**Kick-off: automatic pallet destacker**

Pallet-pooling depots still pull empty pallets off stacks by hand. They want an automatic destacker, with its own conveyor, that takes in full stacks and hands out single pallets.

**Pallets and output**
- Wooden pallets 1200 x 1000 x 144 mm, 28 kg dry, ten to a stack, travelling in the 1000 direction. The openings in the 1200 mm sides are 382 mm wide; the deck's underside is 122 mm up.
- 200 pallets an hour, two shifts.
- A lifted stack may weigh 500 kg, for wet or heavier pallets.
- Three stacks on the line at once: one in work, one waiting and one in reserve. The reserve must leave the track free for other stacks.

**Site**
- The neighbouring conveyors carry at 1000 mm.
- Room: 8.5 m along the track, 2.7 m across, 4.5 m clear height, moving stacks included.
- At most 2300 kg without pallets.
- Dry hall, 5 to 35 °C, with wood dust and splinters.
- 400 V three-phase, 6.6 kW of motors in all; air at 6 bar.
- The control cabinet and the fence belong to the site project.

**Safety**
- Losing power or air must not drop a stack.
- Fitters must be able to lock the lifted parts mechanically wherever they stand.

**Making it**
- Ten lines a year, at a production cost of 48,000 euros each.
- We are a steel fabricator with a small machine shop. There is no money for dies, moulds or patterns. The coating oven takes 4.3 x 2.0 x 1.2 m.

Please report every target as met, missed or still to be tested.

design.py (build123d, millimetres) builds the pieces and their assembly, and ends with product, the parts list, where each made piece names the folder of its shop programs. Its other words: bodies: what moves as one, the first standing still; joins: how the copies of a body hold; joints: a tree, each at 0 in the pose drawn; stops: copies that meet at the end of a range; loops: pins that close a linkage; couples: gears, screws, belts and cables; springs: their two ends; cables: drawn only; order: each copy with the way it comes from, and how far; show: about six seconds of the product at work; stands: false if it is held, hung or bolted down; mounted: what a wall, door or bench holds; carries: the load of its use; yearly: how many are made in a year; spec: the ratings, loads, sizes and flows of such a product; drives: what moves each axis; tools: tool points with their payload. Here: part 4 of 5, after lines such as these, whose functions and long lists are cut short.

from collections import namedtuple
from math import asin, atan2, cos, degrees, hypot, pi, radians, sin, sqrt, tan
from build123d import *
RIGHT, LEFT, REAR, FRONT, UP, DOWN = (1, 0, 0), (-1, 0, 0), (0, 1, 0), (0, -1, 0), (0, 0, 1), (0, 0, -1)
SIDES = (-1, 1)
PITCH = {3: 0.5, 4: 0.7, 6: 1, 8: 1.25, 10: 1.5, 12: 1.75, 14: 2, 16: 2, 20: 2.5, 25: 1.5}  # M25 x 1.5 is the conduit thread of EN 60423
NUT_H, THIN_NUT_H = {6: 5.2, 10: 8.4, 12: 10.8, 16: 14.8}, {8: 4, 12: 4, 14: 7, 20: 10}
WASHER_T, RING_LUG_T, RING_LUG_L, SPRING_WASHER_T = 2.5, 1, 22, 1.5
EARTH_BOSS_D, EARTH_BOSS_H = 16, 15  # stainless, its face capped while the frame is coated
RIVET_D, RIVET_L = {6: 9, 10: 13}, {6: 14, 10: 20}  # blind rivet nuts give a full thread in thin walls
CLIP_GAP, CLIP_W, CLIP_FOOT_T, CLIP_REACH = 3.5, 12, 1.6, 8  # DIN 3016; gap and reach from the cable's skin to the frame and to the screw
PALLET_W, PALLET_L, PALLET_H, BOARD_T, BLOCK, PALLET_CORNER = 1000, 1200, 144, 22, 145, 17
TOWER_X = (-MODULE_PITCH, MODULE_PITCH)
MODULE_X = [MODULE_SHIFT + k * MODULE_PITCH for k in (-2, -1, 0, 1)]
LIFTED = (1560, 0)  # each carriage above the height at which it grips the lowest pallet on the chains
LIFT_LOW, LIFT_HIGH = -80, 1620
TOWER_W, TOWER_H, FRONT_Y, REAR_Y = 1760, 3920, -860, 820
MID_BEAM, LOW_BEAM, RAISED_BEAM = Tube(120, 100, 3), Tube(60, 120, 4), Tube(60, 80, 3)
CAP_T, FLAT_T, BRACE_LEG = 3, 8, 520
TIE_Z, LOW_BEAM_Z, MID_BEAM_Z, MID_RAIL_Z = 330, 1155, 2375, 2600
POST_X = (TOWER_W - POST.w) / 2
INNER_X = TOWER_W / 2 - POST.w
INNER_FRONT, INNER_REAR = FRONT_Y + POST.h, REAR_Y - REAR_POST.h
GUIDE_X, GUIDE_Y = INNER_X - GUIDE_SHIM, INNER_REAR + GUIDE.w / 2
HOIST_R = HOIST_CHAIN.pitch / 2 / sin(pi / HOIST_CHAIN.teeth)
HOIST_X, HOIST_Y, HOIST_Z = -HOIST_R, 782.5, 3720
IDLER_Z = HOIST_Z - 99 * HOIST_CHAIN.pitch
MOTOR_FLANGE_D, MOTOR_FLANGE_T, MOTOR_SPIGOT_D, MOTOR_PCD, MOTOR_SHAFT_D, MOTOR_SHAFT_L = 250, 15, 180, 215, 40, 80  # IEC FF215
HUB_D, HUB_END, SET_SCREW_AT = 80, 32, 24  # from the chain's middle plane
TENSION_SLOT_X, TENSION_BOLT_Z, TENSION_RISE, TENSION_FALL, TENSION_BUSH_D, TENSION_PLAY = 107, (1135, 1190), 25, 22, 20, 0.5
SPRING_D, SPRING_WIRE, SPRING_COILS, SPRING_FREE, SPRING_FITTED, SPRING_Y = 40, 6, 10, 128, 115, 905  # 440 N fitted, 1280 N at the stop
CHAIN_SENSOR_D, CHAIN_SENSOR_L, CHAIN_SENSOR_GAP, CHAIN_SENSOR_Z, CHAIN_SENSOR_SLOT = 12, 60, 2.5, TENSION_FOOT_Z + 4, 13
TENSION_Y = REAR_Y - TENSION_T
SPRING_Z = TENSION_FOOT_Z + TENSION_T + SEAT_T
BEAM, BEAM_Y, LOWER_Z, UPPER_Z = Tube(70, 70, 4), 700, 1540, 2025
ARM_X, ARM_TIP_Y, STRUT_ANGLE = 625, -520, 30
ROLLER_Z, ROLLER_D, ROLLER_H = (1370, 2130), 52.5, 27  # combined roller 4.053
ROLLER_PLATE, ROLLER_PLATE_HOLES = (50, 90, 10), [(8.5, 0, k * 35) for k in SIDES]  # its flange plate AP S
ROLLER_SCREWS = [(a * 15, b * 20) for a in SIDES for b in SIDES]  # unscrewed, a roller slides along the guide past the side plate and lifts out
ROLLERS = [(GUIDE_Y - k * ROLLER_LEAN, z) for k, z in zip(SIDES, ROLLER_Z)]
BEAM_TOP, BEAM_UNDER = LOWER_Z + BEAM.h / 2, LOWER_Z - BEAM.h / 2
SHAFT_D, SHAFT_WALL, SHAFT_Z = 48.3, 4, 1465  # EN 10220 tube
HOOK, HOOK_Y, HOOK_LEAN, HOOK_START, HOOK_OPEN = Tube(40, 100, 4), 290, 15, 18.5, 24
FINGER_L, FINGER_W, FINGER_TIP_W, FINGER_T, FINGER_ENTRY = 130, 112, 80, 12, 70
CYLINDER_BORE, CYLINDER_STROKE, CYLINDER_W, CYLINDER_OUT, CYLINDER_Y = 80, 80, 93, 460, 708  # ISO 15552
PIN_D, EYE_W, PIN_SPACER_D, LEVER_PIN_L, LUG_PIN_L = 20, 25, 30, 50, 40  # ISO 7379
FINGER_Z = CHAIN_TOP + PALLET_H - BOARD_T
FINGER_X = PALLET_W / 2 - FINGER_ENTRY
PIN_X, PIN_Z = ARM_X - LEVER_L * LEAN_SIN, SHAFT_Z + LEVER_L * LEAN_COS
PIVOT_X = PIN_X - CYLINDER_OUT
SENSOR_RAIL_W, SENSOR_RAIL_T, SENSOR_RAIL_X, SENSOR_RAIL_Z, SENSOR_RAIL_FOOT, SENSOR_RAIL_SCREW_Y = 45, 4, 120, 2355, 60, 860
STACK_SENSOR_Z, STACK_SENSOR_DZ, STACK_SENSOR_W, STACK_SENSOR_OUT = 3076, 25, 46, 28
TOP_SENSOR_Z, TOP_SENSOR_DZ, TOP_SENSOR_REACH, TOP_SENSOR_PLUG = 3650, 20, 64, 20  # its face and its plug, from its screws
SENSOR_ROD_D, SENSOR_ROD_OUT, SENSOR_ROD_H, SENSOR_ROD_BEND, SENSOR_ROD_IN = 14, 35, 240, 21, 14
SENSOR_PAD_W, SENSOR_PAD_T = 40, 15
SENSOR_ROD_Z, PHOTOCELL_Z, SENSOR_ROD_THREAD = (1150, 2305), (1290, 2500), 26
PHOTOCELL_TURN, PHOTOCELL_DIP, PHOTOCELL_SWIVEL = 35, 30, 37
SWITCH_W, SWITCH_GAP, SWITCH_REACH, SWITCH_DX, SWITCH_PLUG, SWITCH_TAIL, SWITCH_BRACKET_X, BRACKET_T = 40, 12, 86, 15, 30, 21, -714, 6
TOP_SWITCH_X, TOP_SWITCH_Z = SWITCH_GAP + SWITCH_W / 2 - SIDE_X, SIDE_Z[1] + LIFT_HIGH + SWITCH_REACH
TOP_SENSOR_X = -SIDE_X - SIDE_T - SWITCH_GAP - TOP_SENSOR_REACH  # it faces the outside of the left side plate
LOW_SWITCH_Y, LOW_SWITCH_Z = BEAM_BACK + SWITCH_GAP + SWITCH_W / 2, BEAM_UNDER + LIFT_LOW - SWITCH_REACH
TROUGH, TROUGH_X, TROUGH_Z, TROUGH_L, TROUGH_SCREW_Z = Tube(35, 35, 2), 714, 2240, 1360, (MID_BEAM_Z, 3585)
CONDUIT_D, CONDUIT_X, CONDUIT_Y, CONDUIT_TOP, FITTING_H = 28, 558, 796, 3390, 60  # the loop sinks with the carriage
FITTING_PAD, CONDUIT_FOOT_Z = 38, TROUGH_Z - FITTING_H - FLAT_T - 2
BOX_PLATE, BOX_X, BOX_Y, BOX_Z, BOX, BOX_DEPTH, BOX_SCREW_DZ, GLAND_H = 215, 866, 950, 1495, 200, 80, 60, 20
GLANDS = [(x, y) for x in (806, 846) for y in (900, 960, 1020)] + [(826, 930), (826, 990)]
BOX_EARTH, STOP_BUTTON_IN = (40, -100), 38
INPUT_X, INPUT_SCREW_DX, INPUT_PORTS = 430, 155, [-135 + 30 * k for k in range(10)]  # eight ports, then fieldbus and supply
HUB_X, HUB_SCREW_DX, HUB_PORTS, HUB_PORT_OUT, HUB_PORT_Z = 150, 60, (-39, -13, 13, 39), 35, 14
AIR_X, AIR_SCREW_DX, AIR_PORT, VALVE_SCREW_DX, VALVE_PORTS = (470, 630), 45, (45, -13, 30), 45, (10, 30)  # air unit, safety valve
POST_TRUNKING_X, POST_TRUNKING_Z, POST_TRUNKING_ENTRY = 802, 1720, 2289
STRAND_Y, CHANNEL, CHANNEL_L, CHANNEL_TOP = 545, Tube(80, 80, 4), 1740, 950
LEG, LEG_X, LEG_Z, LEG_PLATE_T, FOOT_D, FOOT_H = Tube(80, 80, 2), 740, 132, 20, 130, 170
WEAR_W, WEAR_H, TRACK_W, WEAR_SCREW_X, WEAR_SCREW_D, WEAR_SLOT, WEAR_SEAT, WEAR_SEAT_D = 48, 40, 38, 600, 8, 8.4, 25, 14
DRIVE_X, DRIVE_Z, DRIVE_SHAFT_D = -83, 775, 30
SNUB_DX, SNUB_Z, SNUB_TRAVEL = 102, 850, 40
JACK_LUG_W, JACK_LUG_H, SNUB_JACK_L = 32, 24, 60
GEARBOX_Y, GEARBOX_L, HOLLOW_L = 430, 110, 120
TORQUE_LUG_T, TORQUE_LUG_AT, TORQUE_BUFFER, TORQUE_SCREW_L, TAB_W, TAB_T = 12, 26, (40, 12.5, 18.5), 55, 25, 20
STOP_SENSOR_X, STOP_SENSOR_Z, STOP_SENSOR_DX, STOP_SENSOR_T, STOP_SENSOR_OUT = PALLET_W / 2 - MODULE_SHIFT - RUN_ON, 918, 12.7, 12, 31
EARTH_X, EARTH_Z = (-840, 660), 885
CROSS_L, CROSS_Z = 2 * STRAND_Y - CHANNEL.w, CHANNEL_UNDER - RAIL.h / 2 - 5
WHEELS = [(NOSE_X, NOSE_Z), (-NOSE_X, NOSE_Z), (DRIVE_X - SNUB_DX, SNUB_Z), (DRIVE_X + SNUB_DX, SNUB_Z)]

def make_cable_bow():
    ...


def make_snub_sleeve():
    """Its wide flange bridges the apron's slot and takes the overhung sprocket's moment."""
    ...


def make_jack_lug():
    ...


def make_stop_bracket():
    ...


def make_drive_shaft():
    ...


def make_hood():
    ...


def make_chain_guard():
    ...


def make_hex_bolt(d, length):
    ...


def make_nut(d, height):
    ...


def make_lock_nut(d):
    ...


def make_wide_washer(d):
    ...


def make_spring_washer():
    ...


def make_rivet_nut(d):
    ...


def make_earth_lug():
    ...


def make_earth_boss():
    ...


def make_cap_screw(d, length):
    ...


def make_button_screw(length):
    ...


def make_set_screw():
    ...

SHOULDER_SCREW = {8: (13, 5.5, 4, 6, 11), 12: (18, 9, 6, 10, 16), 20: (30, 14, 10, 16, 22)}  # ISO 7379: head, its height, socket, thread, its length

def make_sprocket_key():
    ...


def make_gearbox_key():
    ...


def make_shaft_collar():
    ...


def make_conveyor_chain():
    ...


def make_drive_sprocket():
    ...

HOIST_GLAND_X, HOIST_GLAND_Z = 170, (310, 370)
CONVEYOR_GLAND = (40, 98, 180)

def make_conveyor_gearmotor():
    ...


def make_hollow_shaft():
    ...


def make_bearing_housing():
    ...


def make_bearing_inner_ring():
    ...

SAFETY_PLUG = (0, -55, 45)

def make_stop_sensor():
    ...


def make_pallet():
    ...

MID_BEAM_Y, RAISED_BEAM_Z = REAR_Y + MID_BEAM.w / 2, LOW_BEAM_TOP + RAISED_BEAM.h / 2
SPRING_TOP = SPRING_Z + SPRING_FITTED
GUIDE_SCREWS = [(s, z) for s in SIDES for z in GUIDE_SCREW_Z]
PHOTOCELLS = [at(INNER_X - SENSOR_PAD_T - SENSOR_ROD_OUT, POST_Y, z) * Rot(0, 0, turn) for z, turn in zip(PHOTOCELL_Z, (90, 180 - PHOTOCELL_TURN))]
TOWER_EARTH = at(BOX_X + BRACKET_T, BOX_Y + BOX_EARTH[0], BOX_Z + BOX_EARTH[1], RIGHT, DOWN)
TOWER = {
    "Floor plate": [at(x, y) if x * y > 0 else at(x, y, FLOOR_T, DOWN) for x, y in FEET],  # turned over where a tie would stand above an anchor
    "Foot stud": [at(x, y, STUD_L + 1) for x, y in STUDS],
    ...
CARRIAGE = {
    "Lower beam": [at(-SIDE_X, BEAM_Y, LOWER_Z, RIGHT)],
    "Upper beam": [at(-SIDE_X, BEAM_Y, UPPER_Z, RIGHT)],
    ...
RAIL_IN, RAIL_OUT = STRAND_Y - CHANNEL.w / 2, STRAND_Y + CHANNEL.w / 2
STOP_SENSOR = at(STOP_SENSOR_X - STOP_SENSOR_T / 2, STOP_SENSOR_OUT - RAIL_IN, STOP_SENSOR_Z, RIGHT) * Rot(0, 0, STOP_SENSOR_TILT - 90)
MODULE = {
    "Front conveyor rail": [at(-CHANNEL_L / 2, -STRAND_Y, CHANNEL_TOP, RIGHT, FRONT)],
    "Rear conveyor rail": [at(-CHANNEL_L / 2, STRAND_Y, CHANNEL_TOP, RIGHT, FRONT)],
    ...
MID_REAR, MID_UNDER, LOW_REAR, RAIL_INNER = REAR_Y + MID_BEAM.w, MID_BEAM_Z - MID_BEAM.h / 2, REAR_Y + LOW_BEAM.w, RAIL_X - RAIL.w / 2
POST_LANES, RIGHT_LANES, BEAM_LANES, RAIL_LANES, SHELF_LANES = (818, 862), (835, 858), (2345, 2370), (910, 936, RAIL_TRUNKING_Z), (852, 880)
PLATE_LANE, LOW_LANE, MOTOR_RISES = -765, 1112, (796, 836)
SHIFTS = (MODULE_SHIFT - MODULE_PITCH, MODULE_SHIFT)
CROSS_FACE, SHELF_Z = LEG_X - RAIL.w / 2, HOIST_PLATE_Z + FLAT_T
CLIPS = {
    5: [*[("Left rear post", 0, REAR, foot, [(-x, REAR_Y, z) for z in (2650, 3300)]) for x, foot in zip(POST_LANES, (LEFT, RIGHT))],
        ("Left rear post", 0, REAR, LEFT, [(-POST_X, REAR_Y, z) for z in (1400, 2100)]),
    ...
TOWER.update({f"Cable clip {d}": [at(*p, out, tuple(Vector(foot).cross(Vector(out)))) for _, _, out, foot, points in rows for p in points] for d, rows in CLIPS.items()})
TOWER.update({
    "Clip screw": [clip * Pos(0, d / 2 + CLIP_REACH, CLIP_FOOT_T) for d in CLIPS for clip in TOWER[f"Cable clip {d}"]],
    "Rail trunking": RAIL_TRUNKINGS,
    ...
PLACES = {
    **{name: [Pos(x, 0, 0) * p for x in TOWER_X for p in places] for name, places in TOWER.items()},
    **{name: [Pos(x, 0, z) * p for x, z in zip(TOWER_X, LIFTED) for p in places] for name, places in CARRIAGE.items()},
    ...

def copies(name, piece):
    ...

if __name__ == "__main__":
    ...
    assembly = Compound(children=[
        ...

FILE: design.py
        *copies("Snub sleeve", make_snub_sleeve()),  # Snub sleeve
        *copies("Jack lug", make_jack_lug()),  # Jack lug
        *copies("Snub jack screw", make_hex_bolt(8, SNUB_JACK_L)),  # Snub jack screw
        *copies("Snub jack nut", make_nut(8, THIN_NUT_H[8])),  # Snub jack nut
        *copies("Nose bolt", make_hex_bolt(10, 75)),  # Nose bolt
        *copies("Snub bolt", make_hex_bolt(10, 85)),  # Snub bolt
        *copies("Snub washer", make_wide_washer(10)),  # Snub washer
        *copies("Chain roller nut", make_lock_nut(10)),  # Chain roller nut
        *copies("Drive shaft", make_drive_shaft()),  # Drive shaft
        *copies("Drive sprocket", make_drive_sprocket()),  # Drive sprocket
        *copies("Sprocket key", make_sprocket_key()),  # Sprocket key
        *copies("Sprocket set screw", make_set_screw()),  # Sprocket set screw
        *copies("Gearbox key", make_gearbox_key()),  # Gearbox key
        *copies("Shaft collar", make_shaft_collar()),  # Shaft collar
        *copies("Bearing housing", make_bearing_housing()),  # Bearing housing
        *copies("Bearing inner ring", make_bearing_inner_ring()),  # Bearing inner ring
        *copies("Bearing bolt", make_hex_bolt(14, 30)),  # Bearing bolt
        *copies("Conveyor gearmotor", make_conveyor_gearmotor()),  # Conveyor gearmotor
        *copies("Hollow shaft", make_hollow_shaft()),  # Hollow shaft
        *copies("Conveyor chain", make_conveyor_chain()),  # Conveyor chain
        *copies("Cover rivet nut", make_rivet_nut(6)),  # Cover rivet nut
        *copies("Stop bracket", make_stop_bracket()),  # Stop bracket
        *copies("Stop bracket screw", make_cap_screw(4, 10)),  # Stop bracket screw
        *copies("Stop sensor", make_stop_sensor()),  # Stop sensor
        *copies("Stop sensor screw", make_cap_screw(3, 16)),  # Stop sensor screw
        *copies("Rail earth lug", make_earth_lug()),  # Rail earth lug
        *copies("Rail earth screw", make_hex_bolt(6, 12)),  # Rail earth screw
        *copies("Rail earth boss", make_earth_boss()),  # Rail earth boss
        *copies("Rail earth washer", make_spring_washer()),  # Rail earth washer
        *copies("Hood", make_hood()),  # Hood
        *copies("Hood screw", make_button_screw(16)),  # Hood screw
        *copies("Chain guard", make_chain_guard()),  # Chain guard
        *copies("Chain guard screw", make_button_screw(16)),  # Chain guard screw
        *copies("Cable bow", make_cable_bow()),  # Cable bow
        *copies("Pallet", make_pallet()),  # Pallet
    ])


# ======== The product

S235, S355, DC01 = "mild steel S235", "structural steel S355", "steel DC01"
DARK, YELLOW, LIGHT, ZINC = "#45484d paint", "#d4a514 paint", "#a9adae paint", "zinc steel"


def made(material, finish, *names):
    return {name: {"folder": name.lower().replace(" ", "_"), "material": material, "finish": finish} for name in names}


def standard(size, *names):
    return {name: {"bought": size, "finish": ZINC} for name in names}


def bought(what, material, finish, grams, *threads):
    return {"bought": what, "material": material, "finish": finish, "grams": grams, "threads": list(threads)}


def thread(male, d, start, end, pitch=None):
    return {"male": male, "d": d, "pitch": pitch or PITCH[d], "from": start, "to": end}


def rivet_nut(d, grams):
    return bought(f"knurled blind rivet nut M{d}, flush head", "steel", ZINC, grams, thread(False, d, (0, 0, 0.4 * RIVET_L[d]), (0, 0, RIVET_L[d])))


def set_screw_thread(shaft_d):
    return thread(False, 8, (0, -HUB_D / 2, SET_SCREW_AT), (0, -shaft_d / 2, SET_SCREW_AT))


def shoulder_screw(d, length, grams):
    thread_d, thread_l = SHOULDER_SCREW[d][3:]
    return bought(f"shoulder screw ISO 7379 {d} x {length}, M{thread_d}, 12.9, with thread lock", "steel", "blackened steel", grams, thread(True, thread_d, (0, 0, 0), (0, 0, -thread_l)))


HOIST_MOTOR = "helical gear motor 400 V 2.2 kW, 43.3:1, 820 N m, with 28 N m spring brake and absolute encoder"
CONVEYOR_MOTOR = "parallel-shaft gear motor 400 V 0.55 kW, 36:1, 200 N m, hollow shaft 30 with keyway"
CYLINDER = "pneumatic cylinder ISO 15552, bore 80, stroke 80, 6 bar, with 5 kN end-position lock, spherical eyes, flow controls and two position sensors"
COMBINED_ROLLER = "combined roller bearing 4.053, 52.5 across, welded into its flange plate AP S"
FLANGE_BEARING = "flange bearing UCFL 206 with clamp collar"
IDLER = "idler sprocket 16B-1, 18 teeth, with sealed double-row ball bearing 3206-2RS"
RETURN_IDLER = "idler sprocket 10B-2, 11 hardened teeth, with two sealed ball bearings 6002-2RS and their spacer"
HOOK_BEARING = "spherical plain bearing ISO 12240-1 GE 35, PTFE-lined, sealed, 35 x 55 x 25"
LINK = "connecting link 16B-1 with press-fit plate and cotters"

pieces = {
    **made(S235, DARK, "Front post", "Left rear post", "Right rear post", "Front post cap", "Rear post cap", "Sole plate",
           "Front top rail", "Front rail", "Brace", "Sensor pad", "Head rail", "Hoist plate", "Hoist flange", "Middle beam", "Middle beam cap", "Low beam",
           "Low beam cap", "Raised beam", "Raised beam cap", "Conduit foot", "Rear tie", "Tie cap", "Stop plate", "Switch bracket", "Box plate",
           "Panel flat", "Sensor flat", "Side top rail", "Side rail", "Tie plate", "Front post sleeve", "Rear post sleeve", "Low beam sleeve",
           "Top bracket", "Spring bracket", "Stand off"),
    **made(S355, DARK, "Cable bow", "Lifting loop", "Cable rod", "Post boss"),
    **made(S235, YELLOW, "Lower beam", "Upper beam", "Arm", "Arm cap", "Strut", "Conduit bracket", "Hanger sleeve"),
    **made(S355, YELLOW, "Side plate", "Lug plate"),
    **made(S235, LIGHT, "Front conveyor rail", "Rear conveyor rail", "Cheek", "Apron", "Leg", "Leg plate", "Cross member", "Hood bar", "Torque tab", "Jack lug"),
    **made(DC01, LIGHT, "Hood", "Chain guard"),
    **made(DC01, ZINC, "Top guard", "Low guard", "Guide shim", "Stop bracket"),
    **made(S235, ZINC, "Floor plate", "Guide keeper", "Spring seat", "Axle sleeve", "End plate", "Lever spacer", "Lug spacer"),
    **made(S355, ZINC, "Tension plate", "Tension foot", "Idler axle", "Chain anchor", "Hanger", "Hook shaft", "Front journal", "Rear journal", "Hook", "Finger", "Lever"),
    **made(S355, "hot-dip zinc steel", "Guide", "Guide lug"),
    **made(S235, "#a0958a paint", "Sensor rail", "Sensor tab"),
    **made(S235, "black paint", "Cable trough"),
    **made("steel C45", ZINC, "Drive shaft", "Roller sleeve", "Snub sleeve", "Tension bush", "Sensor rod"),
    **made("HDPE", "#b4b7b8 plastic", "Wear bar"),  # UHMW polyethylene
    **made("spring steel", "blackened steel", "Tension spring"),
    **standard("ROD M16x150 with thread lock", "Foot stud"),
    **standard("ISO4032 M16", "Foot nut"),
    **standard("ISO7040 M12", "Frame nut", "Tension nut", "Motor nut"),
    **standard("ISO7040 M10", "Chain roller nut"),
    **standard("ISO7040 M6", "Wear bar nut"),
    **standard("ISO4035 M8", "Jack nut", "Snub jack nut"),
    **standard("ISO4035 M14", "Sensor rod nut"),
    **standard("ISO4035 M20", "Levelling nut"),
    **standard("ISO4017 M14x30 with thread lock", "Bearing bolt"),
    **standard("ISO4017 M12x110", "Front frame bolt"),
    **standard("ISO4017 M12x130", "Rear frame bolt"),
    **standard("ISO4017 M12x100", "Tension bolt"),
    **standard("ISO4017 M12x55 with thread lock", "Anchor screw"),
    **standard("ISO4017 M12x40", "Motor bolt"),
    **standard("ISO4017 M10x85", "Snub bolt"),
    **standard("ISO4017 M10x75", "Nose bolt"),
    **standard("ISO4017 M10x25 with thread lock", "Axle screw", "End screw"),
    **standard("ISO4017 M8x60", "Snub jack screw"),
    **standard("ISO4017 M8x50", "Jack screw"),
    **standard("ISO4017 M8x25 with thread lock", "Roller screw"),
    **standard("ISO4017 M6x20 with thread lock", "Keeper screw"),
    **standard("ISO4017 M6x12", "Tower earth screw", "Rail earth screw"),
    **standard("ISO4762 M8x80 with thread lock", "Hanger screw"),
    **standard("ISO4762 M4x45 with nylon locking patch", "Switch screw"),
    **standard("ISO4762 M4x10 with nylon locking patch", "Valve screw", "Hub screw", "Stop bracket screw"),
    **standard("ISO4762 M4x8 with nylon locking patch", "Clip screw", "Trunking screw"),
    **standard("ISO4762 M3x16 with nylon locking patch", "Stop sensor screw"),
    **standard("ISO4017 M12x30 with thread lock", "Guide screw"),
    **standard("ISO4026 M8x20 with thread lock", "Hoist set screw", "Sprocket set screw"),
    **standard("ISO7380 M6x12 with nylon locking patch", "Top guard screw", "Box screw"),
    **standard("ISO7380 M6x16 with nylon locking patch", "Sensor rail screw", "Trough screw", "Unit screw", "Hood screw", "Chain guard screw"),
    **dict.fromkeys(("Post rivet nut", "Beam rivet nut", "Cover rivet nut"), rivet_nut(6, 4)),
    "Buffer rivet nut": rivet_nut(10, 9),
    "Snub washer": bought("wide washer ISO 7093 M10", "steel", ZINC, 12),
    **dict.fromkeys(("Tension washer", "Torque washer"), bought("wide washer ISO 7093 M12", "steel", ZINC, 22)),
    "Torque screw": shoulder_screw(12, TORQUE_SCREW_L, 75),
    "Torque buffer": bought("rubber buffer 40 x 12.5 x 20 for the gearbox's torque lug", "rubber NR", "black rubber", 26),
    "Wear bar screw": shoulder_screw(WEAR_SCREW_D, WEAR_SEAT, 17),
    "Lever pin": shoulder_screw(PIN_D, LEVER_PIN_L, 230),
    "Lug pin": shoulder_screw(PIN_D, LUG_PIN_L, 205),
    "Hoist key": bought("parallel key DIN 6885 A 12 x 8 x 70", "steel", "steel", 51),
    "Sprocket key": bought("parallel key DIN 6885 A 8 x 7 x 32", "steel", "steel", 13),
    "Gearbox key": bought("parallel key DIN 6885 A 8 x 7 x 100", "steel", "steel", 43),
    "Shaft collar": bought("slit clamp collar 30 x 54 x 15 with its screw", "steel", "blackened steel", 180),
    "Hoist gearmotor": bought(HOIST_MOTOR, "cast iron", "#a4a6ad paint", 64000),
    "Hoist output shaft": bought(HOIST_MOTOR, "steel", "steel", 2000),
    "Hoist sprocket": bought("sprocket 16B-1, 18 hardened teeth, hub on both sides, bore 40 H7 with keyway", "steel", "steel", 3300, set_screw_thread(MOTOR_SHAFT_D)),
    "Idler sprocket": bought(IDLER, "steel", "steel", 1900),
    "Idler inner ring": bought(IDLER, "steel", "steel", 50),
    "Hoist chain": bought("roller chain 16B-1, 211 links, 60 kN, yellow zinc", "steel", "#a39a4a paint", 14700),
    "Connecting link": bought(LINK, "steel", ZINC, 46),
    "Link plate": bought(LINK, "steel", ZINC, 19),
    "Roller shim": bought("pack of distance plates 90 x 50, 0.5 and 1 thick, for flange plate AP S", "steel", "steel", 48),
    "Roller stud": bought(COMBINED_ROLLER, "steel", "#a39a4a paint", 490, *[thread(False, 8, (x, y, -ROLLER_PLATE[2]), (x, y, 0)) for x, y in ROLLER_SCREWS]),
    "Guide roller": bought(COMBINED_ROLLER, "steel", "steel", 190),
    "Buffer": bought("rubber buffer 50 x 30 with M10 stud", "rubber NR", "black rubber", 110, thread(True, 10, (0, 0, 0), (0, 0, -20))),
    "Service pin": bought("ball lock pin 20 x 150, hardened 1.4542", "stainless steel", "steel", 460),
    "Bush": bought(HOOK_BEARING, "steel", "steel", 120),
    "Bush ball": bought(HOOK_BEARING, "steel", "chrome", 120),
    "Cylinder barrel": bought(CYLINDER, "aluminium", "aluminium", 3000),
    "Cylinder rod": bought(CYLINDER, "steel", "chrome", 1500),
    "Valve": bought("5/3 solenoid valve G1/4, spring-centred to exhaust, 24 V 2 W, one M12 plug for both coils", "aluminium", "aluminium", 400),
    "Safety valve": bought("two-channel monitored safety exhaust and soft-start valve G1/4, 24 V 3 W", "aluminium", "#6f7377 plastic", 1100),
    "Carriage hub": bought("IO-Link input and output hub, class B, 4 x M12, 8 channels, 24 V, IP67", "PA6", "black plastic", 180),
    "Chain sensor": bought("fail-safe inductive sensor M12, 4 mm range, 24 V, two safety outputs", "stainless steel", "steel", 70, thread(True, 12, (0, 0, 0), (0, 0, CHAIN_SENSOR_L), 1)),
    "Chain sensor nut": bought("toothed lock nut for a sensor, M12 x 1", "stainless steel", "steel", 5, thread(False, 12, (0, 0, 0), (0, 0, THIN_NUT_H[12]), 1)),
    "Air unit": bought("air filter and regulator G1/4 with gauge and lockable dump valve", "aluminium", "#6f7377 plastic", 500),
    **dict.fromkeys(("Conduit fitting", "Trough fitting"), bought("fitting M25 for cable conduit 28", "PA6", "#b4b7b8 plastic", 50, thread(True, 25, (0, 0, 0), (0, 0, -12)))),
    **dict.fromkeys(("Tower earth lug", "Rail earth lug"), bought("earth ring terminal M6 for 6 mm2", "copper", "steel", 3)),
    **dict.fromkeys(("Tower earth boss", "Rail earth boss"), bought("weld-on earth boss 16 x 15, M6", "stainless steel 304", "steel", 21, thread(False, 6, (0, 0, EARTH_BOSS_H), (0, 0, EARTH_BOSS_H - 12)))),
    **dict.fromkeys(("Tower earth washer", "Rail earth washer"), bought("conical lock washer DIN 6796 M6", "steel", ZINC, 1.5)),
    **{f"Cable clip {d}": bought(f"rubber-lined steel P-clip DIN 3016 for {d} mm cable", "steel", "blackened steel", 5) for d in CLIPS},
    "Rail trunking": bought("steel cable trunking 40 x 25, 590 long", "steel", ZINC, 350),
    "Rail trunking lid": bought("snap-on lid for steel cable trunking 40, 590 long", "steel", ZINC, 190),
    "Post trunking": bought("steel cable trunking 60 x 40, 1760 long", "steel", DARK, 1580),
    "Post trunking lid": bought("snap-on lid for steel cable trunking 60, 1760 long", "steel", DARK, 790),
    "Stop sensor": bought("miniature photocell with background suppression, 24 V, with cable", "ABS", "#8e9194 plastic", 20),
    "Connection box": bought("terminal box 200 x 200 x 80, IP65, 400 V 16 A, with terminals, earth stud, glands and socket", "steel", "#cfccb8 paint", 2500,
                             *[thread(False, 6, (0, k * BOX_SCREW_DZ, 0), (0, k * BOX_SCREW_DZ, -10)) for k in SIDES],
                             thread(False, 22, (BOX / 2, 0, -STOP_BUTTON_IN), (BOX / 2 - 25, 0, -STOP_BUTTON_IN), 1)),
    "Stop button": bought("emergency stop button 22 mm, two break contacts, 24 V", "PA6", "#c0281e plastic", 60, thread(True, 22, (0, 0, 0), (0, 0, -20), 1)),
    "Input module": bought("fieldbus IO-Link master, 8 x M12 ports, class B, with bus and supply plugs, 24 V, IP67", "PA6", "black plastic", 520),
    "Limit switch": bought("inductive proximity sensor 40 x 40 x 118, side-facing head, 20 mm range, 24 V, M12 plug", "PA6", "#a5a5a0 plastic", 220),
    "Top sensor": bought("inductive sensor, 20 mm range, 24 V, M12 plug", "PA6", "#9a9c9e plastic", 180),
    "Stack sensor": bought("diffuse light sensor, 1 m range, 24 V", "ABS", "#1f86c8 plastic", 130,
                           *[thread(False, 6, (0, k * STACK_SENSOR_DZ, 0), (0, k * STACK_SENSOR_DZ, 14)) for k in SIDES],
                           thread(False, 12, (0, -8, STACK_SENSOR_W), (0, -8, STACK_SENSOR_W - 10), 1)),
    "Sensor plug": bought("angled sensor plug M12, A-coded", "PA6", "#9a9296 plastic", 25, thread(True, 12, (0, 0, 0), (0, 0, -8), 1)),
    **dict.fromkeys(("Photocell", "Low photocell"), bought("laser photocell with background suppression, 3 m range, on a swivel rod clamp, 24 V", "ABS", "#8e9194 plastic", 120)),
    "Conveyor gearmotor": bought(CONVEYOR_MOTOR, "cast iron", "#a4a6ad paint", 21000),
    "Hollow shaft": bought(CONVEYOR_MOTOR, "steel", "steel", 810),
    "Bearing housing": bought(FLANGE_BEARING, "cast iron", "#3d5a80 paint", 750),
    "Bearing inner ring": bought(FLANGE_BEARING, "steel", "steel", 200),
    "Drive sprocket": bought("sprocket 10B-2, 25 hardened teeth, bore 30 H7 with keyway", "steel", "steel", 2500, set_screw_thread(DRIVE_SHAFT_D)),
    "Return sprocket": bought(RETURN_IDLER, "steel", "steel", 250),
    "Return inner ring": bought(RETURN_IDLER, "steel", "steel", 30),
    "Conveyor chain": bought("roller chain 10B-2 with straight plates, 254 links", "steel", ZINC, 7500),
    "Levelling foot": bought("levelling foot 130 with M20 spindle and two anchor holes", "steel", ZINC, 1100, thread(True, 20, (0, 0, 54), (0, 0, FOOT_H))),
    "Pallet": {**bought("wooden pallet 1200 x 1000 x 144", "pine", "pine", 28000), "prop": True},
}
pieces["Sensor rod"]["threads"] = [thread(True, SENSOR_ROD_D, (0, 0, -SENSOR_ROD_IN), (0, 0, SENSOR_ROD_THREAD - SENSOR_ROD_IN))]
pieces["Sensor pad"]["threads"] = [thread(False, SENSOR_ROD_D, (0, 0, 0), (0, 0, SENSOR_PAD_T))]

bodies = {"frame": []}
joins, joints, stops, springs, loops, couples, drives, tools, cables, order = ([] for _ in range(10))


class Unit:
    """Names the copies of one tower or one conveyor module."""

    def __init__(self, layout, number):
        self.layout, self.number = layout, number

    def __call__(self, name, index=0):
        return f"{name}-{self.number * len(self.layout[name]) + index + 1}"

    def all(self, name, start=0, stop=None):
        return [self(name, k) for k in range(len(self.layout[name]))][start:stop]


def put(what, way=None, travel=150):
    step = {"put": [what] if isinstance(what, str) else list(what)}
    return {**step, "from": way, "travel": travel} if way else step


def put_round(what, way, travel, clear_way):
    """A step for what comes in from the open along clear_way, and to its place along way."""
    return {"put": list(what), "path": [[travel * v for v in way], [300 * v for v in clear_way]]}


def weld(what, way, *onto, travel=150):
    """The step that brings a piece to its weldment."""
    joins.extend([what, other, "weld"] for other in onto)  # MAG fillet welds
    return put(what, way, travel)


def weld_in(sleeves, way, tube):
    """The step that brings a tube its crush sleeves or bosses."""
    joins.extend([sleeve, tube, "weld"] for sleeve in sleeves)  # ground flush
    return put(sleeves, way)


def set_in(nuts, way, wall):
    """The step that gives a wall its rivet nuts."""
    joins.extend([nut, wall, "press"] for nut in nuts)  # a setting tool upsets them behind the wall
    return put(nuts, way, 60)


def aside(name, steps, way, travel=150):
    """A group that is built aside, and the step that brings it in."""
    return [{"group": name, "steps": steps}, put("@" + name, way, travel)]


def joint(name, kind, on, members, place, axis, **more):
    """A joint and the body of the same name that it moves."""
    bodies[name] = members
    joints.append({"name": name, "type": kind, "on": on, "moves": name, "at": place, "axis": axis, **more})


def both_hooks(tower, angle):
    return {f"{tower} tower {hand} hooks": angle for hand in ("left", "right")}


def rear_frame_steps(c):
    posts = c("Left rear post"), c("Right rear post")
    steps = [put(posts[0]), weld(c("Head rail"), RIGHT, posts[0]), weld(posts[1], RIGHT, c("Head rail")),
             *[weld_in(c.all("Rear post sleeve", 6 * i, 6 * i + 6), FRONT, post) for i, post in enumerate(posts)],
             *[weld(c(beam), REAR, *posts) for beam in ("Middle beam", "Low beam", "Rear tie")], weld_in(c.all("Low beam sleeve"), FRONT, c("Low beam")),
             weld(c("Hoist plate"), REAR, *posts, c("Head rail")), weld(c("Hoist flange"), REAR, c("Hoist plate")),
             weld(c("Raised beam"), UP, c("Low beam")), weld(c("Box plate"), REAR, posts[1])]
    for i, s in enumerate(SIDES):
        steps += [weld(c("Rear post cap", i), UP, posts[i]), weld(c("Sole plate", 2 + i), DOWN, posts[i], travel=50),
                  weld(c("Stop plate", i), FRONT, posts[i]), weld(c("Lifting loop", i), UP, c("Raised beam")), weld(c("Tie cap", i), (s, 0, 0), c("Rear tie")),
                  *[weld(c(beam + " cap", i), (s, 0, 0), c(beam)) for beam in ("Middle beam", "Low beam", "Raised beam")]]
    steps += [*[weld_in(c.all("Post boss", 6 * i, 6 * i + 6), (-s, 0, 0), posts[i]) for i, s in enumerate(SIDES)],
              weld(c("Switch bracket"), FRONT, c("Low beam")), weld(c("Conduit foot"), REAR, posts[1]), weld(c("Cable rod"), DOWN, c("Middle beam"), travel=50),
              weld(c("Spring bracket"), REAR, c("Low beam"), c("Raised beam")), weld(c("Tower earth boss"), RIGHT, c("Box plate")),
              *[weld(bar, REAR, posts[1]) for bar in c.all("Stand off")],
              *[set_in(c.all("Post rivet nut", 2 * i, 2 * i + 2), FRONT, post) for i, post in enumerate(posts)]]
    nuts = c.all("Beam rivet nut")
    return steps + [set_in(nuts[:2], FRONT, c("Middle beam")), set_in(nuts[2:4], REAR, c("Middle beam")), set_in(nuts[4:], REAR, c("Low beam")),
                    set_in(c.all("Buffer rivet nut"), DOWN, c("Head rail"))]


def front_frame_steps(c):
    posts = c.all("Front post")
    rails = [c("Front top rail"), *c.all("Front rail")]
    steps = [put(posts[0]), *[weld(rail, RIGHT, posts[0]) for rail in rails], weld(posts[1], RIGHT, *rails), weld(f"Cable bow-{c.number + 1}", LEFT, posts[1]),
             *[weld(pad, LEFT, posts[1]) for pad in c.all("Sensor pad")], weld(c("Top bracket"), REAR, rails[0])]
    for i, post in enumerate(posts):
        steps += [weld(c("Front post cap", i), UP, post), weld(c("Sole plate", i), DOWN, post, travel=50), weld_in(c.all("Front post sleeve", 6 * i, 6 * i + 6), FRONT, post),
                  *[weld(c("Brace", 2 * i + k), FRONT, post, rails[k]) for k in (0, 1)]]
    return steps + ([weld("Cable bow-3", RIGHT, posts[0])] if c.number else [])


def side_panel_steps(c, i):
    flats = c("Panel flat", i), (c("Sensor flat"), c("Panel flat", 2))[i]
    rails = c("Side top rail", i), c("Side rail", i)
    return [put(flats[0]), *[weld(rail, REAR, flats[0]) for rail in rails], weld(flats[1], REAR, *rails),
            *[weld(c("Brace", 4 + 4 * i + 2 * j + k), RIGHT, flats[j], rails[k]) for j in (0, 1) for k in (0, 1)]]


def hook_shaft_steps(c, i):
    shaft = c("Hook shaft", i)
    steps = [put(shaft), weld(c("Front journal", i), FRONT, shaft), weld(c("Rear journal", i), REAR, shaft)]
    for k in (2 * i, 2 * i + 1):
        steps += [weld(c("Hook", k), DOWN, shaft), weld(c("Finger", k), DOWN, c("Hook", k))]
    for k, way, end in ((2 * i, FRONT, "Front journal"), (2 * i + 1, REAR, "Rear journal")):
        joins.append([c("Bush ball", k), c(end, i), "press"])  # the outer rings slide in the hangers, between their shoulders
        steps += [put([c("Bush", k), c("Bush ball", k)], way), put(c("Hanger", k), way)]
    return steps + [put(c(part, i), REAR) for part in ("Lever", "End plate", "End screw")]


def carriage_steps(c, name):
    lower, upper, plates = c("Lower beam"), c("Upper beam"), c.all("Side plate")
    steps = [put(plates[0]), weld(lower, RIGHT, plates[0]), weld(upper, RIGHT, plates[0]), weld(plates[1], RIGHT, lower, upper),
             weld(c("Lug plate"), REAR, lower), weld(c("Conduit bracket"), UP, lower)]
    for i in (0, 1):
        steps += [weld(c("Arm", i), FRONT, lower), weld_in(c.all("Hanger sleeve", 4 * i, 4 * i + 2), DOWN, c("Arm", i)), weld_in(c.all("Hanger sleeve", 4 * i + 2, 4 * i + 4), DOWN, lower),
                  weld(c("Arm cap", i), FRONT, c("Arm", i)), weld(c("Strut", i), RIGHT, c("Arm", i), upper, travel=70)]
    for i, s in enumerate(SIDES):
        steps += [put(c.all("Roller shim", 2 * i, 2 * i + 2), (s, 0, 0)),
                  *[put([c("Roller stud", k), c("Guide roller", k)], (s, 0, 0)) for k in (2 * i, 2 * i + 1)], put(c.all("Roller screw", 8 * i, 8 * i + 8), (-s, 0, 0), 40),
                  *aside(f"{name} hook shaft {i + 1}", hook_shaft_steps(c, i), DOWN, 300), put_round(c.all("Hanger screw", 4 * i, 4 * i + 4), UP, 90, FRONT),
                  put([c("Lever spacer", i), c("Lug spacer", i)], FRONT), put([c("Cylinder barrel", i), c("Cylinder rod", i)], FRONT),
                  put([c("Lever pin", i), c("Lug pin", i)], FRONT)]
    steps += [put(c("Valve"), FRONT), put(c.all("Valve screw"), UP), put(c("Carriage hub"), DOWN), put(c.all("Hub screw"), DOWN), put(c("Conduit fitting"), UP)]
    for i, s in enumerate(SIDES):
        guide = c("Guide", i)
        steps += aside(f"{name} guide {i + 1}", [put(guide), *[weld(lug, REAR, guide) for lug in c.all("Guide lug", 6 * i, 6 * i + 6)]], (s, 0, 0))
    return steps


def tensioner_steps(c, name):
    slide, spring = c("Tension plate"), f"{name} spring"
    return [*aside(f"{name} tensioner", [put(slide), weld(c("Idler axle"), FRONT, slide), weld(c("Tension foot"), REAR, slide)], FRONT),
            *[put(c.all(part), FRONT) for part in ("Tension bush", "Tension washer", "Tension bolt")], put(c.all("Tension nut"), REAR),
            {"group": spring, "steps": [put(c("Spring seat", 0)), put(c("Tension spring"), UP), put(c("Spring seat", 1), UP)]}, put_round(["@" + spring], UP, 9, REAR),
            put(c("Jack nut"), UP), put(c("Jack screw"), UP),
            put(c("Chain sensor nut", 0), REAR), put(c("Chain sensor"), RIGHT), put(c("Chain sensor nut", 1), RIGHT),
            put([c("Idler inner ring"), c("Idler sprocket")], FRONT), put(c("Axle sleeve"), FRONT)]


def clip_steps(c, behind_guide):
    steps, screws = [], iter(c.all("Clip screw"))
    for d, rows in CLIPS.items():
        clips = iter(c.all(f"Cable clip {d}"))
        for host, _, out, _, points in rows:
            row = [put([next(part) for _ in points], out, 30) for part in (clips, screws)]
            if behind_guide == (host == "Hoist plate"):
                steps += row
    return steps


def trunking_steps(c):
    ducts, lids = (c.all("Rail " + part) + c.all("Post " + part) for part in ("trunking", "trunking lid"))
    joins.extend([lid, duct, "snap"] for lid, duct in zip(lids, ducts))
    return [put(ducts, REAR, 60), put(c.all("Trunking screw"), REAR, 60), put(lids, REAR, 60)]


def tower_steps(c, name):
    steps = [put(c.all("Floor plate"), UP), put(c.all("Foot stud"), UP), put(c.all("Foot nut", 0, 8), UP),
             *aside(f"{name} rear frame", rear_frame_steps(c), UP), put(c.all("Foot nut", 12), UP, 90),
             put(c.all("Buffer", 0, 2), UP), put(c.all("Buffer", 2), DOWN),
             put([c("Hoist gearmotor"), c("Hoist output shaft")], REAR), put(c.all("Motor bolt"), FRONT),
             put_round(c.all("Motor nut", 0, 2), REAR, 20, LEFT), put_round(c.all("Motor nut", 2), REAR, 20, RIGHT), put(c("Hoist key"), UP, 20),
             put(c("Hoist sprocket"), FRONT), put(c("Hoist set screw"), DOWN, 60),
             *tensioner_steps(c, name),
             *aside(f"{name} sensor rail", [put(c("Sensor rail")), weld(c("Sensor tab"), REAR, c("Sensor rail"))], FRONT),
             put(c("Sensor rail screw"), DOWN), put(c("Sensor rail screw", 1), FRONT), put(c("Stack sensor"), RIGHT), put(c.all("Sensor rail screw", 2), LEFT),
             put(c("Sensor plug"), RIGHT), put(c("Trough fitting"), UP), put(c("Cable trough"), FRONT), put(c.all("Trough screw"), FRONT), *clip_steps(c, behind_guide=True),
             put(c("Limit switch", 0), RIGHT), put(c.all("Switch screw", 0, 2), RIGHT),
             *aside(f"{name} carriage", carriage_steps(c, name), FRONT, 300), put(c.all("Guide shim"), FRONT),
             *[put(screw, (-s, 0, 0), 46) for screw, (s, _) in zip(c.all("Guide screw"), GUIDE_SCREWS)],
             put(c.all("Guide keeper"), FRONT), put(c.all("Keeper screw"), FRONT),
             *aside(f"{name} anchor", [put(c("Chain anchor")), put(c.all("Connecting link"), FRONT), put(c.all("Link plate"), REAR)], REAR),
             {"put": [c("Hoist chain")], "in_place": "threaded"}, put(c.all("Anchor screw"), REAR),
             put(c("Top guard"), FRONT), put(c.all("Top guard screw"), FRONT), put(c("Low guard"), FRONT), put(c("Axle screw"), FRONT),
             put(c("Limit switch", 1), FRONT), put(c.all("Switch screw", 2, 4), FRONT)]
    for i in (0, 1):
        tie = c("Side rail", 2 + i)
        steps += [*aside(f"{name} tie {i + 1}", [put(tie), weld(c("Tie plate", 2 * i), FRONT, tie), weld(c("Tie plate", 2 * i + 1), REAR, tie)], FRONT),
                  *aside(f"{name} side panel {i + 1}", side_panel_steps(c, i), FRONT)]
    cells = c("Low photocell"), c("Photocell")
    joins.extend([cell, rod, "clamp"] for cell, rod in zip(cells, c.all("Sensor rod")))
    joins.extend([pin, c("Low beam"), "rests"] for pin in c.all("Service pin"))  # parked, hanging by their heads
    steps += [put(c.all("Rear frame bolt"), REAR), put_round(c.all("Frame nut", 12, 18), FRONT, 30, LEFT), put_round(c.all("Frame nut", 18), FRONT, 30, RIGHT),
              *aside(f"{name} front frame", front_frame_steps(c), UP), put(c.all("Foot nut", 8, 12), UP, 90),
              put(c.all("Front frame bolt"), FRONT), put(c.all("Frame nut", 0, 12), REAR, 30),
              put(c("Top sensor"), FRONT, 50), put(c.all("Switch screw", 4), FRONT, 50)]
    for i in (0, 1):
        steps += aside(f"{name} photocell {i + 1}", [put(c("Sensor rod", i)), put(c("Sensor rod nut", i), RIGHT), put(cells[i], UP)], LEFT)
    return steps + [*clip_steps(c, behind_guide=False), *trunking_steps(c), *[put(c("Tower earth " + part), RIGHT) for part in ("lug", "washer", "screw")],
                    put(c("Connection box"), REAR, 250), put(c.all("Box screw"), RIGHT), put(c("Stop button"), REAR),
                    put([c("Input module"), c("Air unit"), c("Safety valve")], REAR), put(c.all("Unit screw"), REAR), put(c.all("Service pin"), UP)]


def module_steps(c, name):
    rails = c("Front conveyor rail"), c("Rear conveyor rail")
    frame = [put(rails[0]), *[weld(bar, REAR, rails[0]) for bar in c.all("Hood bar")], weld(rails[1], REAR, *c.all("Hood bar")),
             weld(c("Torque tab"), DOWN, c("Hood bar", 1)), *[weld(boss, REAR, rails[1]) for boss in c.all("Rail earth boss")]]
    shaft = [put(c("Drive shaft")), put(c("Shaft collar", 0), REAR, 300), put(c("Gearbox key"), UP, 20),
             put([c("Conveyor gearmotor"), c("Hollow shaft")], REAR, 550), put(c("Shaft collar", 1), REAR)]
    fitting = []
    joins.extend([part, c("Drive shaft"), "clamp"] for part in c.all("Bearing inner ring") + c.all("Shaft collar"))
    for i, s in enumerate(SIDES):
        out = (0, s, 0)
        frame += [weld(cheek, UP, rails[i]) for cheek in c.all("Cheek", 2 * i, 2 * i + 2)]
        frame += [weld(c("Apron", i), DOWN, rails[i]), weld(c("Jack lug", i), RIGHT, c("Apron", i))]
        for k in (2 * i, 2 * i + 1):
            frame += [weld(c("Leg", k), DOWN, rails[i], travel=50), weld(c("Leg plate", k), DOWN, c("Leg", k), travel=50)]
        shaft += [put([c("Bearing housing", i), c("Bearing inner ring", i)], out), put(c("Sprocket key", i), UP, 20),
                  put(c("Drive sprocket", i), out), put(c("Sprocket set screw", i), DOWN, 60)]
        fitting += [set_in(c.all("Cover rivet nut", 2 * i, 2 * i + 2), UP, c("Hood bar", i)), set_in(c.all("Cover rivet nut", 2 * i + 4, 2 * i + 6), out, rails[i])]
        inner_sleeves = c.all("Roller sleeve", 8 + 2 * i, 10 + 2 * i) + c.all("Snub sleeve", 2 * i, 2 * i + 2)
        for k, (sleeve, way) in enumerate(zip(inner_sleeves, (UP, UP, DOWN, DOWN)), 4 * i):
            fitting += aside(f"{name} roller {k + 1}", [put([c("Return sprocket", k), c("Return inner ring", k)]), put(c("Roller sleeve", k), out, 60), put(sleeve, (0, -s, 0), 60)], way)
        fitting += [put(c.all("Nose bolt", 2 * i, 2 * i + 2) + c.all("Snub bolt", 2 * i, 2 * i + 2), out, 100),
                    put(c.all("Snub washer", 2 * i, 2 * i + 2), (0, -s, 0), 30), put(c.all("Chain roller nut", 4 * i, 4 * i + 4), (0, -s, 0), 30)]
    frame += [weld(c("Cross member", k), RIGHT, c("Leg", k), c("Leg", 2 + k)) for k in (0, 1)]
    return [*frame, put(c.all("Levelling nut"), DOWN, 50), put(c.all("Levelling foot"), DOWN, 90), put(c.all("Wear bar"), UP), put(c.all("Wear bar screw"), UP),
            put(c.all("Wear bar nut"), DOWN), *fitting, put(c.all("Snub jack nut"), RIGHT), put(c.all("Snub jack screw"), RIGHT),
            *aside(f"{name} stop sensor", [put(c("Stop bracket")), put(c("Stop sensor"), RIGHT), put(c.all("Stop sensor screw"), RIGHT)], REAR),
            put(c.all("Stop bracket screw"), REAR), *[put(c.all("Rail earth " + part), REAR) for part in ("lug", "washer", "screw")],
            *aside(f"{name} drive", shaft, DOWN, 300), put(c.all("Bearing bolt", 0, 2), REAR, 35), put(c.all("Bearing bolt", 2), FRONT, 35),
            put(c.all("Torque buffer"), RIGHT), put(c.all("Torque washer"), RIGHT), put(c("Torque screw"), DOWN),
            *[{"put": [chain], "in_place": "threaded"} for chain in c.all("Conveyor chain")],
            put(c("Hood"), UP, 350), put(c.all("Hood screw"), UP), put(c("Chain guard", 0), FRONT), put(c("Chain guard", 1), REAR),
            put(c.all("Chain guard screw", 0, 2), FRONT), put(c.all("Chain guard screw", 2), REAR)]


TOWERS = {"left": Unit({**TOWER, **CARRIAGE}, 0), "right": Unit({**TOWER, **CARRIAGE}, 1)}

for (tower, c), x, z in zip(TOWERS.items(), TOWER_X, LIFTED):
    lift, hoist, idler, tensioner = (f"{tower} {part}" for part in ("lift", "hoist sprocket", "idler", "tensioner"))
    joint(lift, "slide", "frame", [], (x, GUIDE_Y, LOWER_Z + z), UP, range=[LIFT_LOW - z, LIFT_HIGH - z])
    joint(hoist, "hinge", "frame", [c(n) for n in ("Hoist output shaft", "Hoist key", "Hoist sprocket", "Hoist set screw")], (x + HOIST_X, HOIST_Y, HOIST_Z), FRONT)
    joint(tensioner, "slide", "frame", [c(n) for n in ("Tension plate", "Tension foot", "Spring seat", "Idler axle", "Idler inner ring", "Axle sleeve", "Low guard", "Axle screw")],
          (x + HOIST_X, TENSION_Y, LOW_BEAM_Z), UP, range=[0, TENSION_RISE])  # at 0 it hangs in the chain
    springs.append({"copy": c("Tension spring"), "from": ["frame", (x + HOIST_X, SPRING_Y, SPRING_TOP)], "to": [tensioner, (x + HOIST_X, SPRING_Y, SPRING_Z)]})
    stops += [{"joint": tensioner, "at": 0, "between": [c("Idler sprocket"), c("Hoist chain")]},
              {"joint": tensioner, "at": TENSION_RISE, "between": [c("Tension plate"), c("Tension bush")]}]
    joint(idler, "hinge", tensioner, [c("Idler sprocket")], (x + HOIST_X, HOIST_Y, IDLER_Z), FRONT)
    couples += [{"follows": hoist, "drive": lift, "ratio": degrees(1 / HOIST_R), "between": [c("Hoist sprocket"), c("Chain anchor")], "belt": c("Hoist chain")},
                {"follows": idler, "drive": hoist, "between": [c("Idler sprocket"), c("Hoist sprocket")], "belt": c("Hoist chain")}]
    drives.append({"joint": lift, "by": [c("Hoist gearmotor"), c("Hoist output shaft")], "rated": 8300, "peak": 11200, "speed": 250, "brake": True})
    for i, (hand, s) in enumerate(zip(("left", "right"), SIDES)):
        hooks, barrel, rod = (f"{tower} tower {hand} {part}" for part in ("hooks", "cylinder", "piston"))
        joint(hooks, "hinge", lift, [c(n, i) for n in ("Hook shaft", "Front journal", "Rear journal", "Lever", "Lever pin", "Lever spacer", "End plate", "End screw")]
              + [c(n, k) for n in ("Hook", "Finger", "Bush ball") for k in (2 * i, 2 * i + 1)],
              (x + s * ARM_X, 0, SHAFT_Z + z), (0, -s, 0), range=[0, HOOK_OPEN])
        joint(barrel, "hinge", lift, [c("Cylinder barrel", i)], (x + s * PIVOT_X, CYLINDER_Y, PIN_Z + z), (0, s, 0))
        joint(rod, "slide", barrel, [c("Cylinder rod", i)], (x + s * PIN_X, CYLINDER_Y, PIN_Z + z), (-s, 0, 0), range=[0, CYLINDER_STROKE])
        loops.append({"between": [rod, hooks], "at": (x + s * PIN_X, CYLINDER_Y, PIN_Z + z), "axis": REAR})
        drives.append({"joint": hooks, "by": [c("Cylinder barrel", i), c("Cylinder rod", i)], "rated": 580, "peak": 640, "speed": HOOK_OPEN})
        tools.append({"on": c("Finger", 2 * i), "at": (x + s * (FINGER_X + FINGER_ENTRY / 2), -HOOK_Y, FINGER_Z + z), "payload_kg": 250})
        for k, (y, height) in enumerate(ROLLERS):
            roller = f"{tower} guide roller {2 * i + k + 1}"
            joint(roller, "hinge", lift, [c("Guide roller", 2 * i + k)], (x + s * (INNER_X - 20), y, height + z), RIGHT)
            couples.append({"follows": roller, "drive": lift, "ratio": -SIDES[k] * degrees(2 / ROLLER_D), "between": [c("Guide roller", 2 * i + k), c("Guide", i)], "friction": True})
    moving = {copy for members in bodies.values() for copy in members}
    bodies[lift] = [copy for name in CARRIAGE for copy in c.all(name) if copy not in moving]

MODULES = {f"conveyor {k + 1}": Unit(MODULE, k) for k in range(len(MODULE_X))}
for (conveyor, c), x in zip(MODULES.items(), MODULE_X):
    turning = ("Drive shaft", "Hollow shaft", "Gearbox key", "Shaft collar", "Bearing inner ring", "Drive sprocket", "Sprocket key", "Sprocket set screw")
    joint(conveyor, "hinge", "frame", [copy for n in turning for copy in c.all(n)], (x + DRIVE_X, 0, DRIVE_Z), REAR)
    drives.append({"joint": conveyor, "by": [c("Conveyor gearmotor"), c("Hollow shaft")], "rated": 130, "peak": 200, "speed": 226})
    for i, s in enumerate(SIDES):
        for k, (wheel_x, wheel_z) in enumerate(WHEELS):
            roller, copy = f"{conveyor} roller {4 * i + k + 1}", c("Return sprocket", 4 * i + k)
            joint(roller, "hinge", "frame", [copy], (x + wheel_x, s * STRAND_Y, wheel_z), REAR)
            couples.append({"follows": roller, "drive": conveyor, "between": [copy, c("Drive sprocket", i)], "belt": c("Conveyor chain", i), "crossed": wheel_z == SNUB_Z})

LOADS = {"reserve stack": ("left lift", range(1, 11), UP, 1500, both_hooks("left", HOOK_OPEN)),
         "waiting stack": ("frame", range(11, 21), LEFT, 3550, {}),
         "lowest pallet": ("frame", range(21, 22), RIGHT, 1400, {**both_hooks("right", HOOK_OPEN), "right lift": PALLET_H}),
         "upper stack": ("frame", range(22, 31), UP, 2900, both_hooks("right", HOOK_OPEN))}

for conveyor, c in MODULES.items():
    order += aside(conveyor, module_steps(c, conveyor), UP)
for tower, c in TOWERS.items():
    order += tower_steps(c, f"{tower} tower")
for load, (carrier, numbers, way, travel, after) in LOADS.items():
    stack = [f"Pallet-{n}" for n in numbers]
    joint(load, "slide", carrier, stack, tuple(PLACES["Pallet"][numbers[0] - 1].position), way, range=[0, travel], loose=True, after=after)
    joins.extend([upper, lower, "rests"] for lower, upper in zip(stack, stack[1:]))
    order += [put(pallet, UP, 200) for pallet in stack]


def route(d, origin, *corners, body="frame"):
    """The way of a cable or hose through corners, bent at three and a half diameters."""
    points = [Vector(origin) + Vector(p) for p in corners]
    ways = [(b - a).normalized() for a, b in zip(points, points[1:])]
    through = [(points[0], ways[0])]
    for corner, before, after in zip(points[1:], ways, ways[1:]):
        reach = 3.5 * d * tan(radians(before.get_angle(after)) / 2)
        through += [(corner - before * reach, before), (corner + after * reach, after)]
    return [[body, tuple(p), tuple(way)] for p, way in through + [(points[-1], ways[-1])]]


def lead(d, origin, *corners, body="frame", finish="black rubber", onward=()):
    cables.append({"d": d, "finish": finish, "through": [*route(d, origin, *corners, body=body), *onward]})


# The cabinet, with isolator, a breaker for each rail, PLC, inverters and safety relay, and the fence round the line,
# with its door switch and stop buttons at the front and at both ends, are left out
# Supply of each tower, from the cabinet through the socket of its connection box:
# - 400 V 6 A from the hoist inverter, 400 V 0.2 A from the brake contactor, and earth: motor cable 14 to the hoist gearmotor
# - 24 V 0.1 A from the hoist inverter: encoder cable 8 to the hoist gearmotor
# - 400 V 1.6 A from each of two conveyor inverters, and earth: a motor cable 10 to each conveyor gearmotor
# - the fieldbus from the PLC: a cable 8 to the input module
# - 24 V 2 A for sensors, and 24 V 0.5 A for coils through the safety relay: a second cable 8 to the input module
#   ports 1 to 6: a cable 5 each to two limit switches, top sensor; port 8 is spare
#   port 7: IO-Link and both rails, a cable 6 of five cores through the conduit to the carriage hub
#   hub, two channels a socket: a cable 4 to the valve's two coils, and one to the shut and open sensors of each cylinder
# - 24 V 0.3 A on two channels from the safety relay, and the feedback to it: a cable 6 to the safety valve
# - 24 V 0.1 A and two inputs of the safety relay: a cable 5 to the chain sensor
# - 24 V 0.1 A and two PLC inputs: a cable 5 to the stop sensor of each conveyor module
# - earth, 6 mm2, on bare welded bosses: from the box to the rear frame, to the nearer conveyor module, and from that to the other;
#   front frame and side panels bear only 24 V leads
# - air at 6 bar: air unit, safety valve, hose 8 through the conduit, valve, and a hose 8 to each end of each cylinder
# The stop button is wired in the box, on two channels to the safety relay. The relay takes the torque off all inverters, drops the brake,
# cuts the coils' rail, so that the valve springs to its middle and vents the cylinders, and lets the safety valve dump the supply.
# With no air to draw them, the end locks keep shut hooks shut, whatever the PLC does. The hoist lifts a load only on both shut signals.
BOX_TOP, BOX_UNDER = BOX_Z + BOX / 2 + GLAND_H, BOX_Z - BOX / 2 - GLAND_H
PORT_Y, PORT_Z = REAR_Y + MID_BEAM.w + 17, MID_BEAM_Z - 45
PORT_X = [INPUT_X + x for x in INPUT_PORTS]
MOTOR_GLANDS = [(HOIST_X + HOIST_GLAND_X, REAR_Y + FLAT_T + y, HOIST_Z) for y in HOIST_GLAND_Z]
AIR_LINE = (LOW_REAR + AIR_PORT[2], LOW_BEAM_Z + AIR_PORT[1])
HOSE, EARTH = "#2b6cb0 plastic", "#7f9c3a plastic"


def on(place, *points):
    """Points of a placed piece, in the frame that it stands in."""
    return [tuple((place * Pos(*p)).position) for p in points]


def down_trunking(lane, z, gland):
    return [(*lane, z), (*lane, POST_TRUNKING_Z), (*gland, BOX_TOP + 30), (*gland, BOX_TOP)]


for tower_x in TOWER_X:
    o = (tower_x, 0, 0)
    for d, (x, y, z), shelf_y, lane, gland in zip((14, 8), MOTOR_GLANDS, SHELF_LANES, ((805, 952), (782, 948)), (GLANDS[6], GLANDS[0])):
        shelf_z = SHELF_Z + CLIP_GAP + d / 2
        lead(d, o, (x, y, z), (y - 900, y, z), (y - 900, shelf_y, shelf_z), (lane[0], shelf_y, shelf_z), *down_trunking(lane, shelf_z, gland))
    for x, k, lane, gland in zip(PORT_X[8:], SIDES, ((818, 971), (790, 971)), (GLANDS[7], GLANDS[1])):
        z = POST_TRUNKING_ENTRY - 6 * k
        lead(8, o, (x, PORT_Y, PORT_Z), (x, PORT_Y, z - 10), (x + 70, lane[1] + 20, z - 10), (720, lane[1], z), *down_trunking(lane, z, gland))
    top_z, low_x, low_z, back = TOP_SWITCH_Z + SWITCH_TAIL, SWITCH_BRACKET_X + SWITCH_W / 2, LOW_SWITCH_Z - SWITCH_TAIL, REAR_Y + 6
    down_left_post = [[(-x, back, 3440), (-x, back, 2470), (-x, MID_REAR + 6, 2450), (-x, MID_REAR + 6, z), (end, MID_REAR + 6, z), (end, y, level)]
                      for x, z, end, y, level in zip(POST_LANES[::-1], BEAM_LANES, (200, 230), (957, 975), (2305, 2298))]
    low_cell = on(PHOTOCELLS[0] * Pos(PHOTOCELL_SWIVEL, 0, 0) * Rot(0, PHOTOCELL_DIP, 0), (40, -13, 0), (40, -64, 0))
    sensor_ways = [
        [*[(TOP_SENSOR_X + TOP_SENSOR_PLUG, 692, z) for z in (TOP_SENSOR_Z - 50, 3540)], (-886, 692, 3540), (-886, back, 3540), *down_left_post[0]],
        [(TOP_SWITCH_X + SWITCH_PLUG, 720, top_z), (-656, 720, top_z), (-656, 720, 3832), (-656, 814, 3832), (PLATE_LANE, 814, 3832), (PLATE_LANE, 814, 3545), (-785, 832, 3500), *down_left_post[1]],
        [(low_x, LOW_SWITCH_Y - SWITCH_PLUG, low_z), (low_x, 712, low_z), (low_x, 712, 1222), (low_x, back, 1222), (-POST_X, back, 1222), (-POST_X, back, 2290),
         (-760, MID_BEAM_Y, MID_UNDER - 6), (160, MID_BEAM_Y, MID_UNDER - 6), (230, MID_BEAM_Y, 2291)],
        [*on(TOWER["Sensor plug"][0], (0, -20, 33), (0, -60, 33)), (SENSOR_RAIL_X, back, 3000), (SENSOR_RAIL_X, back, 2470), (SENSOR_RAIL_X, 975, 2450), (SENSOR_RAIL_X, 975, 2284)],
        [*on(PHOTOCELLS[1], (70, -13, 0), (70, -50, 0)), (814, -735, MID_RAIL_Z), (814, 660, MID_RAIL_Z), (814, 660, 2540), (886, 660, 2540), (886, 830, 2540),
         (886, 830, 2255), (886, 995, 2255), (740, 995, 2255)],
        [*low_cell, (814, INNER_FRONT + 6, 1200), (814, INNER_FRONT + 6, TIE_Z), (814, 600, TIE_Z), (794, 700, TIE_Z), (794, 780, TIE_Z), (794, 780, 1010),
         (765, 886, 1070), (765, 886, 1240), (RIGHT_LANES[1], back, 1290), (RIGHT_LANES[1], back, 2230), (700, 900, 2270)],
    ]
    for x, way in zip(PORT_X, sensor_ways):
        lead(5, o, *way, (x, PORT_Y, way[-1][2]), (x, PORT_Y, PORT_Z))
    lead(5, o, *on(TOWER["Chain sensor"][0], (0, 0, CHAIN_SENSOR_L), (0, 0, CHAIN_SENSOR_L + 30)), (80, LOW_REAR + 6, LOW_LANE), (735, LOW_REAR + 6, LOW_LANE),
         (*GLANDS[6], LOW_LANE), (*GLANDS[6], BOX_UNDER))
    x, y, z = on(TOWER["Safety valve"][0], SAFETY_PLUG)[0]
    lead(6, o, (x, y, z), (x, y, z - 30), (*GLANDS[7], z - 30), (*GLANDS[7], BOX_UNDER))
    lead(8, o, (AIR_X[0] + AIR_PORT[0], *AIR_LINE), (AIR_X[1] - AIR_PORT[0], *AIR_LINE), finish=HOSE)
    rail_y, beam_y = RAIL_OUT + CLIP_GAP + 5, LOW_REAR + CLIP_GAP + 5
    for shift, level, rise_x, gland in zip(SHIFTS, RAIL_LANES[1::-1], MOTOR_RISES, (GLANDS[0], GLANDS[3])):
        x, y, z = shift + DRIVE_X + CONVEYOR_GLAND[0], GEARBOX_Y - CONVEYOR_GLAND[2], DRIVE_Z + CONVEYOR_GLAND[1]
        lead(10, o, (x, y, z), (x - 170, y, z), (x - 170, y, 670), (x - 170, rail_y + 12, 670), (x - 170, rail_y, level), (720, rail_y, level), (720, beam_y, level), (rise_x, beam_y, level),
             (rise_x, beam_y, 1230), (*gland, 1320), (*gland, BOX_UNDER))
    lane = (RAIL_OUT + 16, RAIL_LANES[2])
    to_box = [[(SHIFTS[0] + 715, 615, CROSS_Z), (SHIFTS[0] + 715, 615, lane[1]), (-860, *lane), (770, *lane), (770, 940, lane[1]), (*GLANDS[1], lane[1]), (*GLANDS[1], BOX_UNDER)],
              [(SHIFTS[1] + 685, 900, CROSS_Z), (*GLANDS[5], CROSS_Z), (*GLANDS[5], BOX_UNDER)]]
    for shift, way in zip(SHIFTS, to_box):
        x, y = shift + CROSS_FACE - 6, 6 - RAIL_IN
        lead(5, o, *on(Pos(shift, 0, 0) * STOP_SENSOR, (0, -11, STOP_SENSOR_T), (0, -11, 130)), (shift + 440, y + 10, STOP_SENSOR_Z - 45), (shift + 490, y, STOP_SENSOR_Z),
             (x, y, STOP_SENSOR_Z), (x, y, CROSS_Z), (x, 420, CROSS_Z), (shift + 685, 480, CROSS_Z), (shift + 685, 600, CROSS_Z), *way)
    lug_y, lug_x = RAIL_OUT + EARTH_BOSS_H + 3, [shift + EARTH_X[1] + RING_LUG_L for shift in SHIFTS]
    lead(4, o, (lug_x[0], lug_y, EARTH_Z), (SHIFTS[1] + EARTH_X[0] - RING_LUG_L, lug_y, EARTH_Z), finish=EARTH)
    lead(4, o, (lug_x[1], lug_y, EARTH_Z), (930, lug_y, EARTH_Z), (930, 900, EARTH_Z), (*GLANDS[4], EARTH_Z), (*GLANDS[4], BOX_UNDER), finish=EARTH)
    x, y, z = TOWER_EARTH.position + Vector(EARTH_BOSS_H + 3, 0, -RING_LUG_L)
    lead(4, o, (x, y, z), (x, y, 1320), (*GLANDS[2], 1320), (*GLANDS[2], BOX_UNDER), finish=EARTH)

FITTING_TOP, CONDUIT_START = BEAM_TOP + FLAT_T + FITTING_H, CONDUIT_FOOT_Z + FLAT_T + FITTING_H
HUB_SOCKETS, HUB_LEVEL = [HUB_X + x for x in HUB_PORTS], BEAM_UNDER - HUB_PORT_Z
# What runs in the conduit: diameter, place in it, finish, the corners from its source, and those on the carriage.
CARRIAGE_FEEDS = [
    (8, -3.5, HOSE, [(AIR_X[1] + AIR_PORT[0], *AIR_LINE), (750, *AIR_LINE), (750, 910, 1280), (RIGHT_LANES[0], REAR_Y + 7.5, 1350), (RIGHT_LANES[0], REAR_Y + 7.5, 2030), (TROUGH_X, 865, 2125)],
     [(300, 792, 1520), (220, 792, 1586), (187, 700, 1590), (38, 700, 1595)]),
    (6, 4, "black rubber", [(PORT_X[6], PORT_Y, PORT_Z), (PORT_X[6], PORT_Y, 2240), (660, 900, 2240), (690, 860, 2140)],
     [(HUB_SOCKETS[-1], 800, HUB_LEVEL), (HUB_SOCKETS[-1], BEAM_Y + HUB_PORT_OUT, HUB_LEVEL)]),
]


def conduit_way(lift, tower_x, y, lifted):
    bend_z = CONDUIT_TOP - (LIFTED[0] - lifted) / 2 - (TROUGH_X - CONDUIT_X) / 2
    return [["frame", (tower_x + TROUGH_X, y, CONDUIT_START), UP], ["frame", (tower_x + TROUGH_X, y, bend_z), UP],
            [lift, (tower_x + CONDUIT_X, y, bend_z), DOWN], [lift, (tower_x + CONDUIT_X, y, FITTING_TOP + lifted), DOWN]]
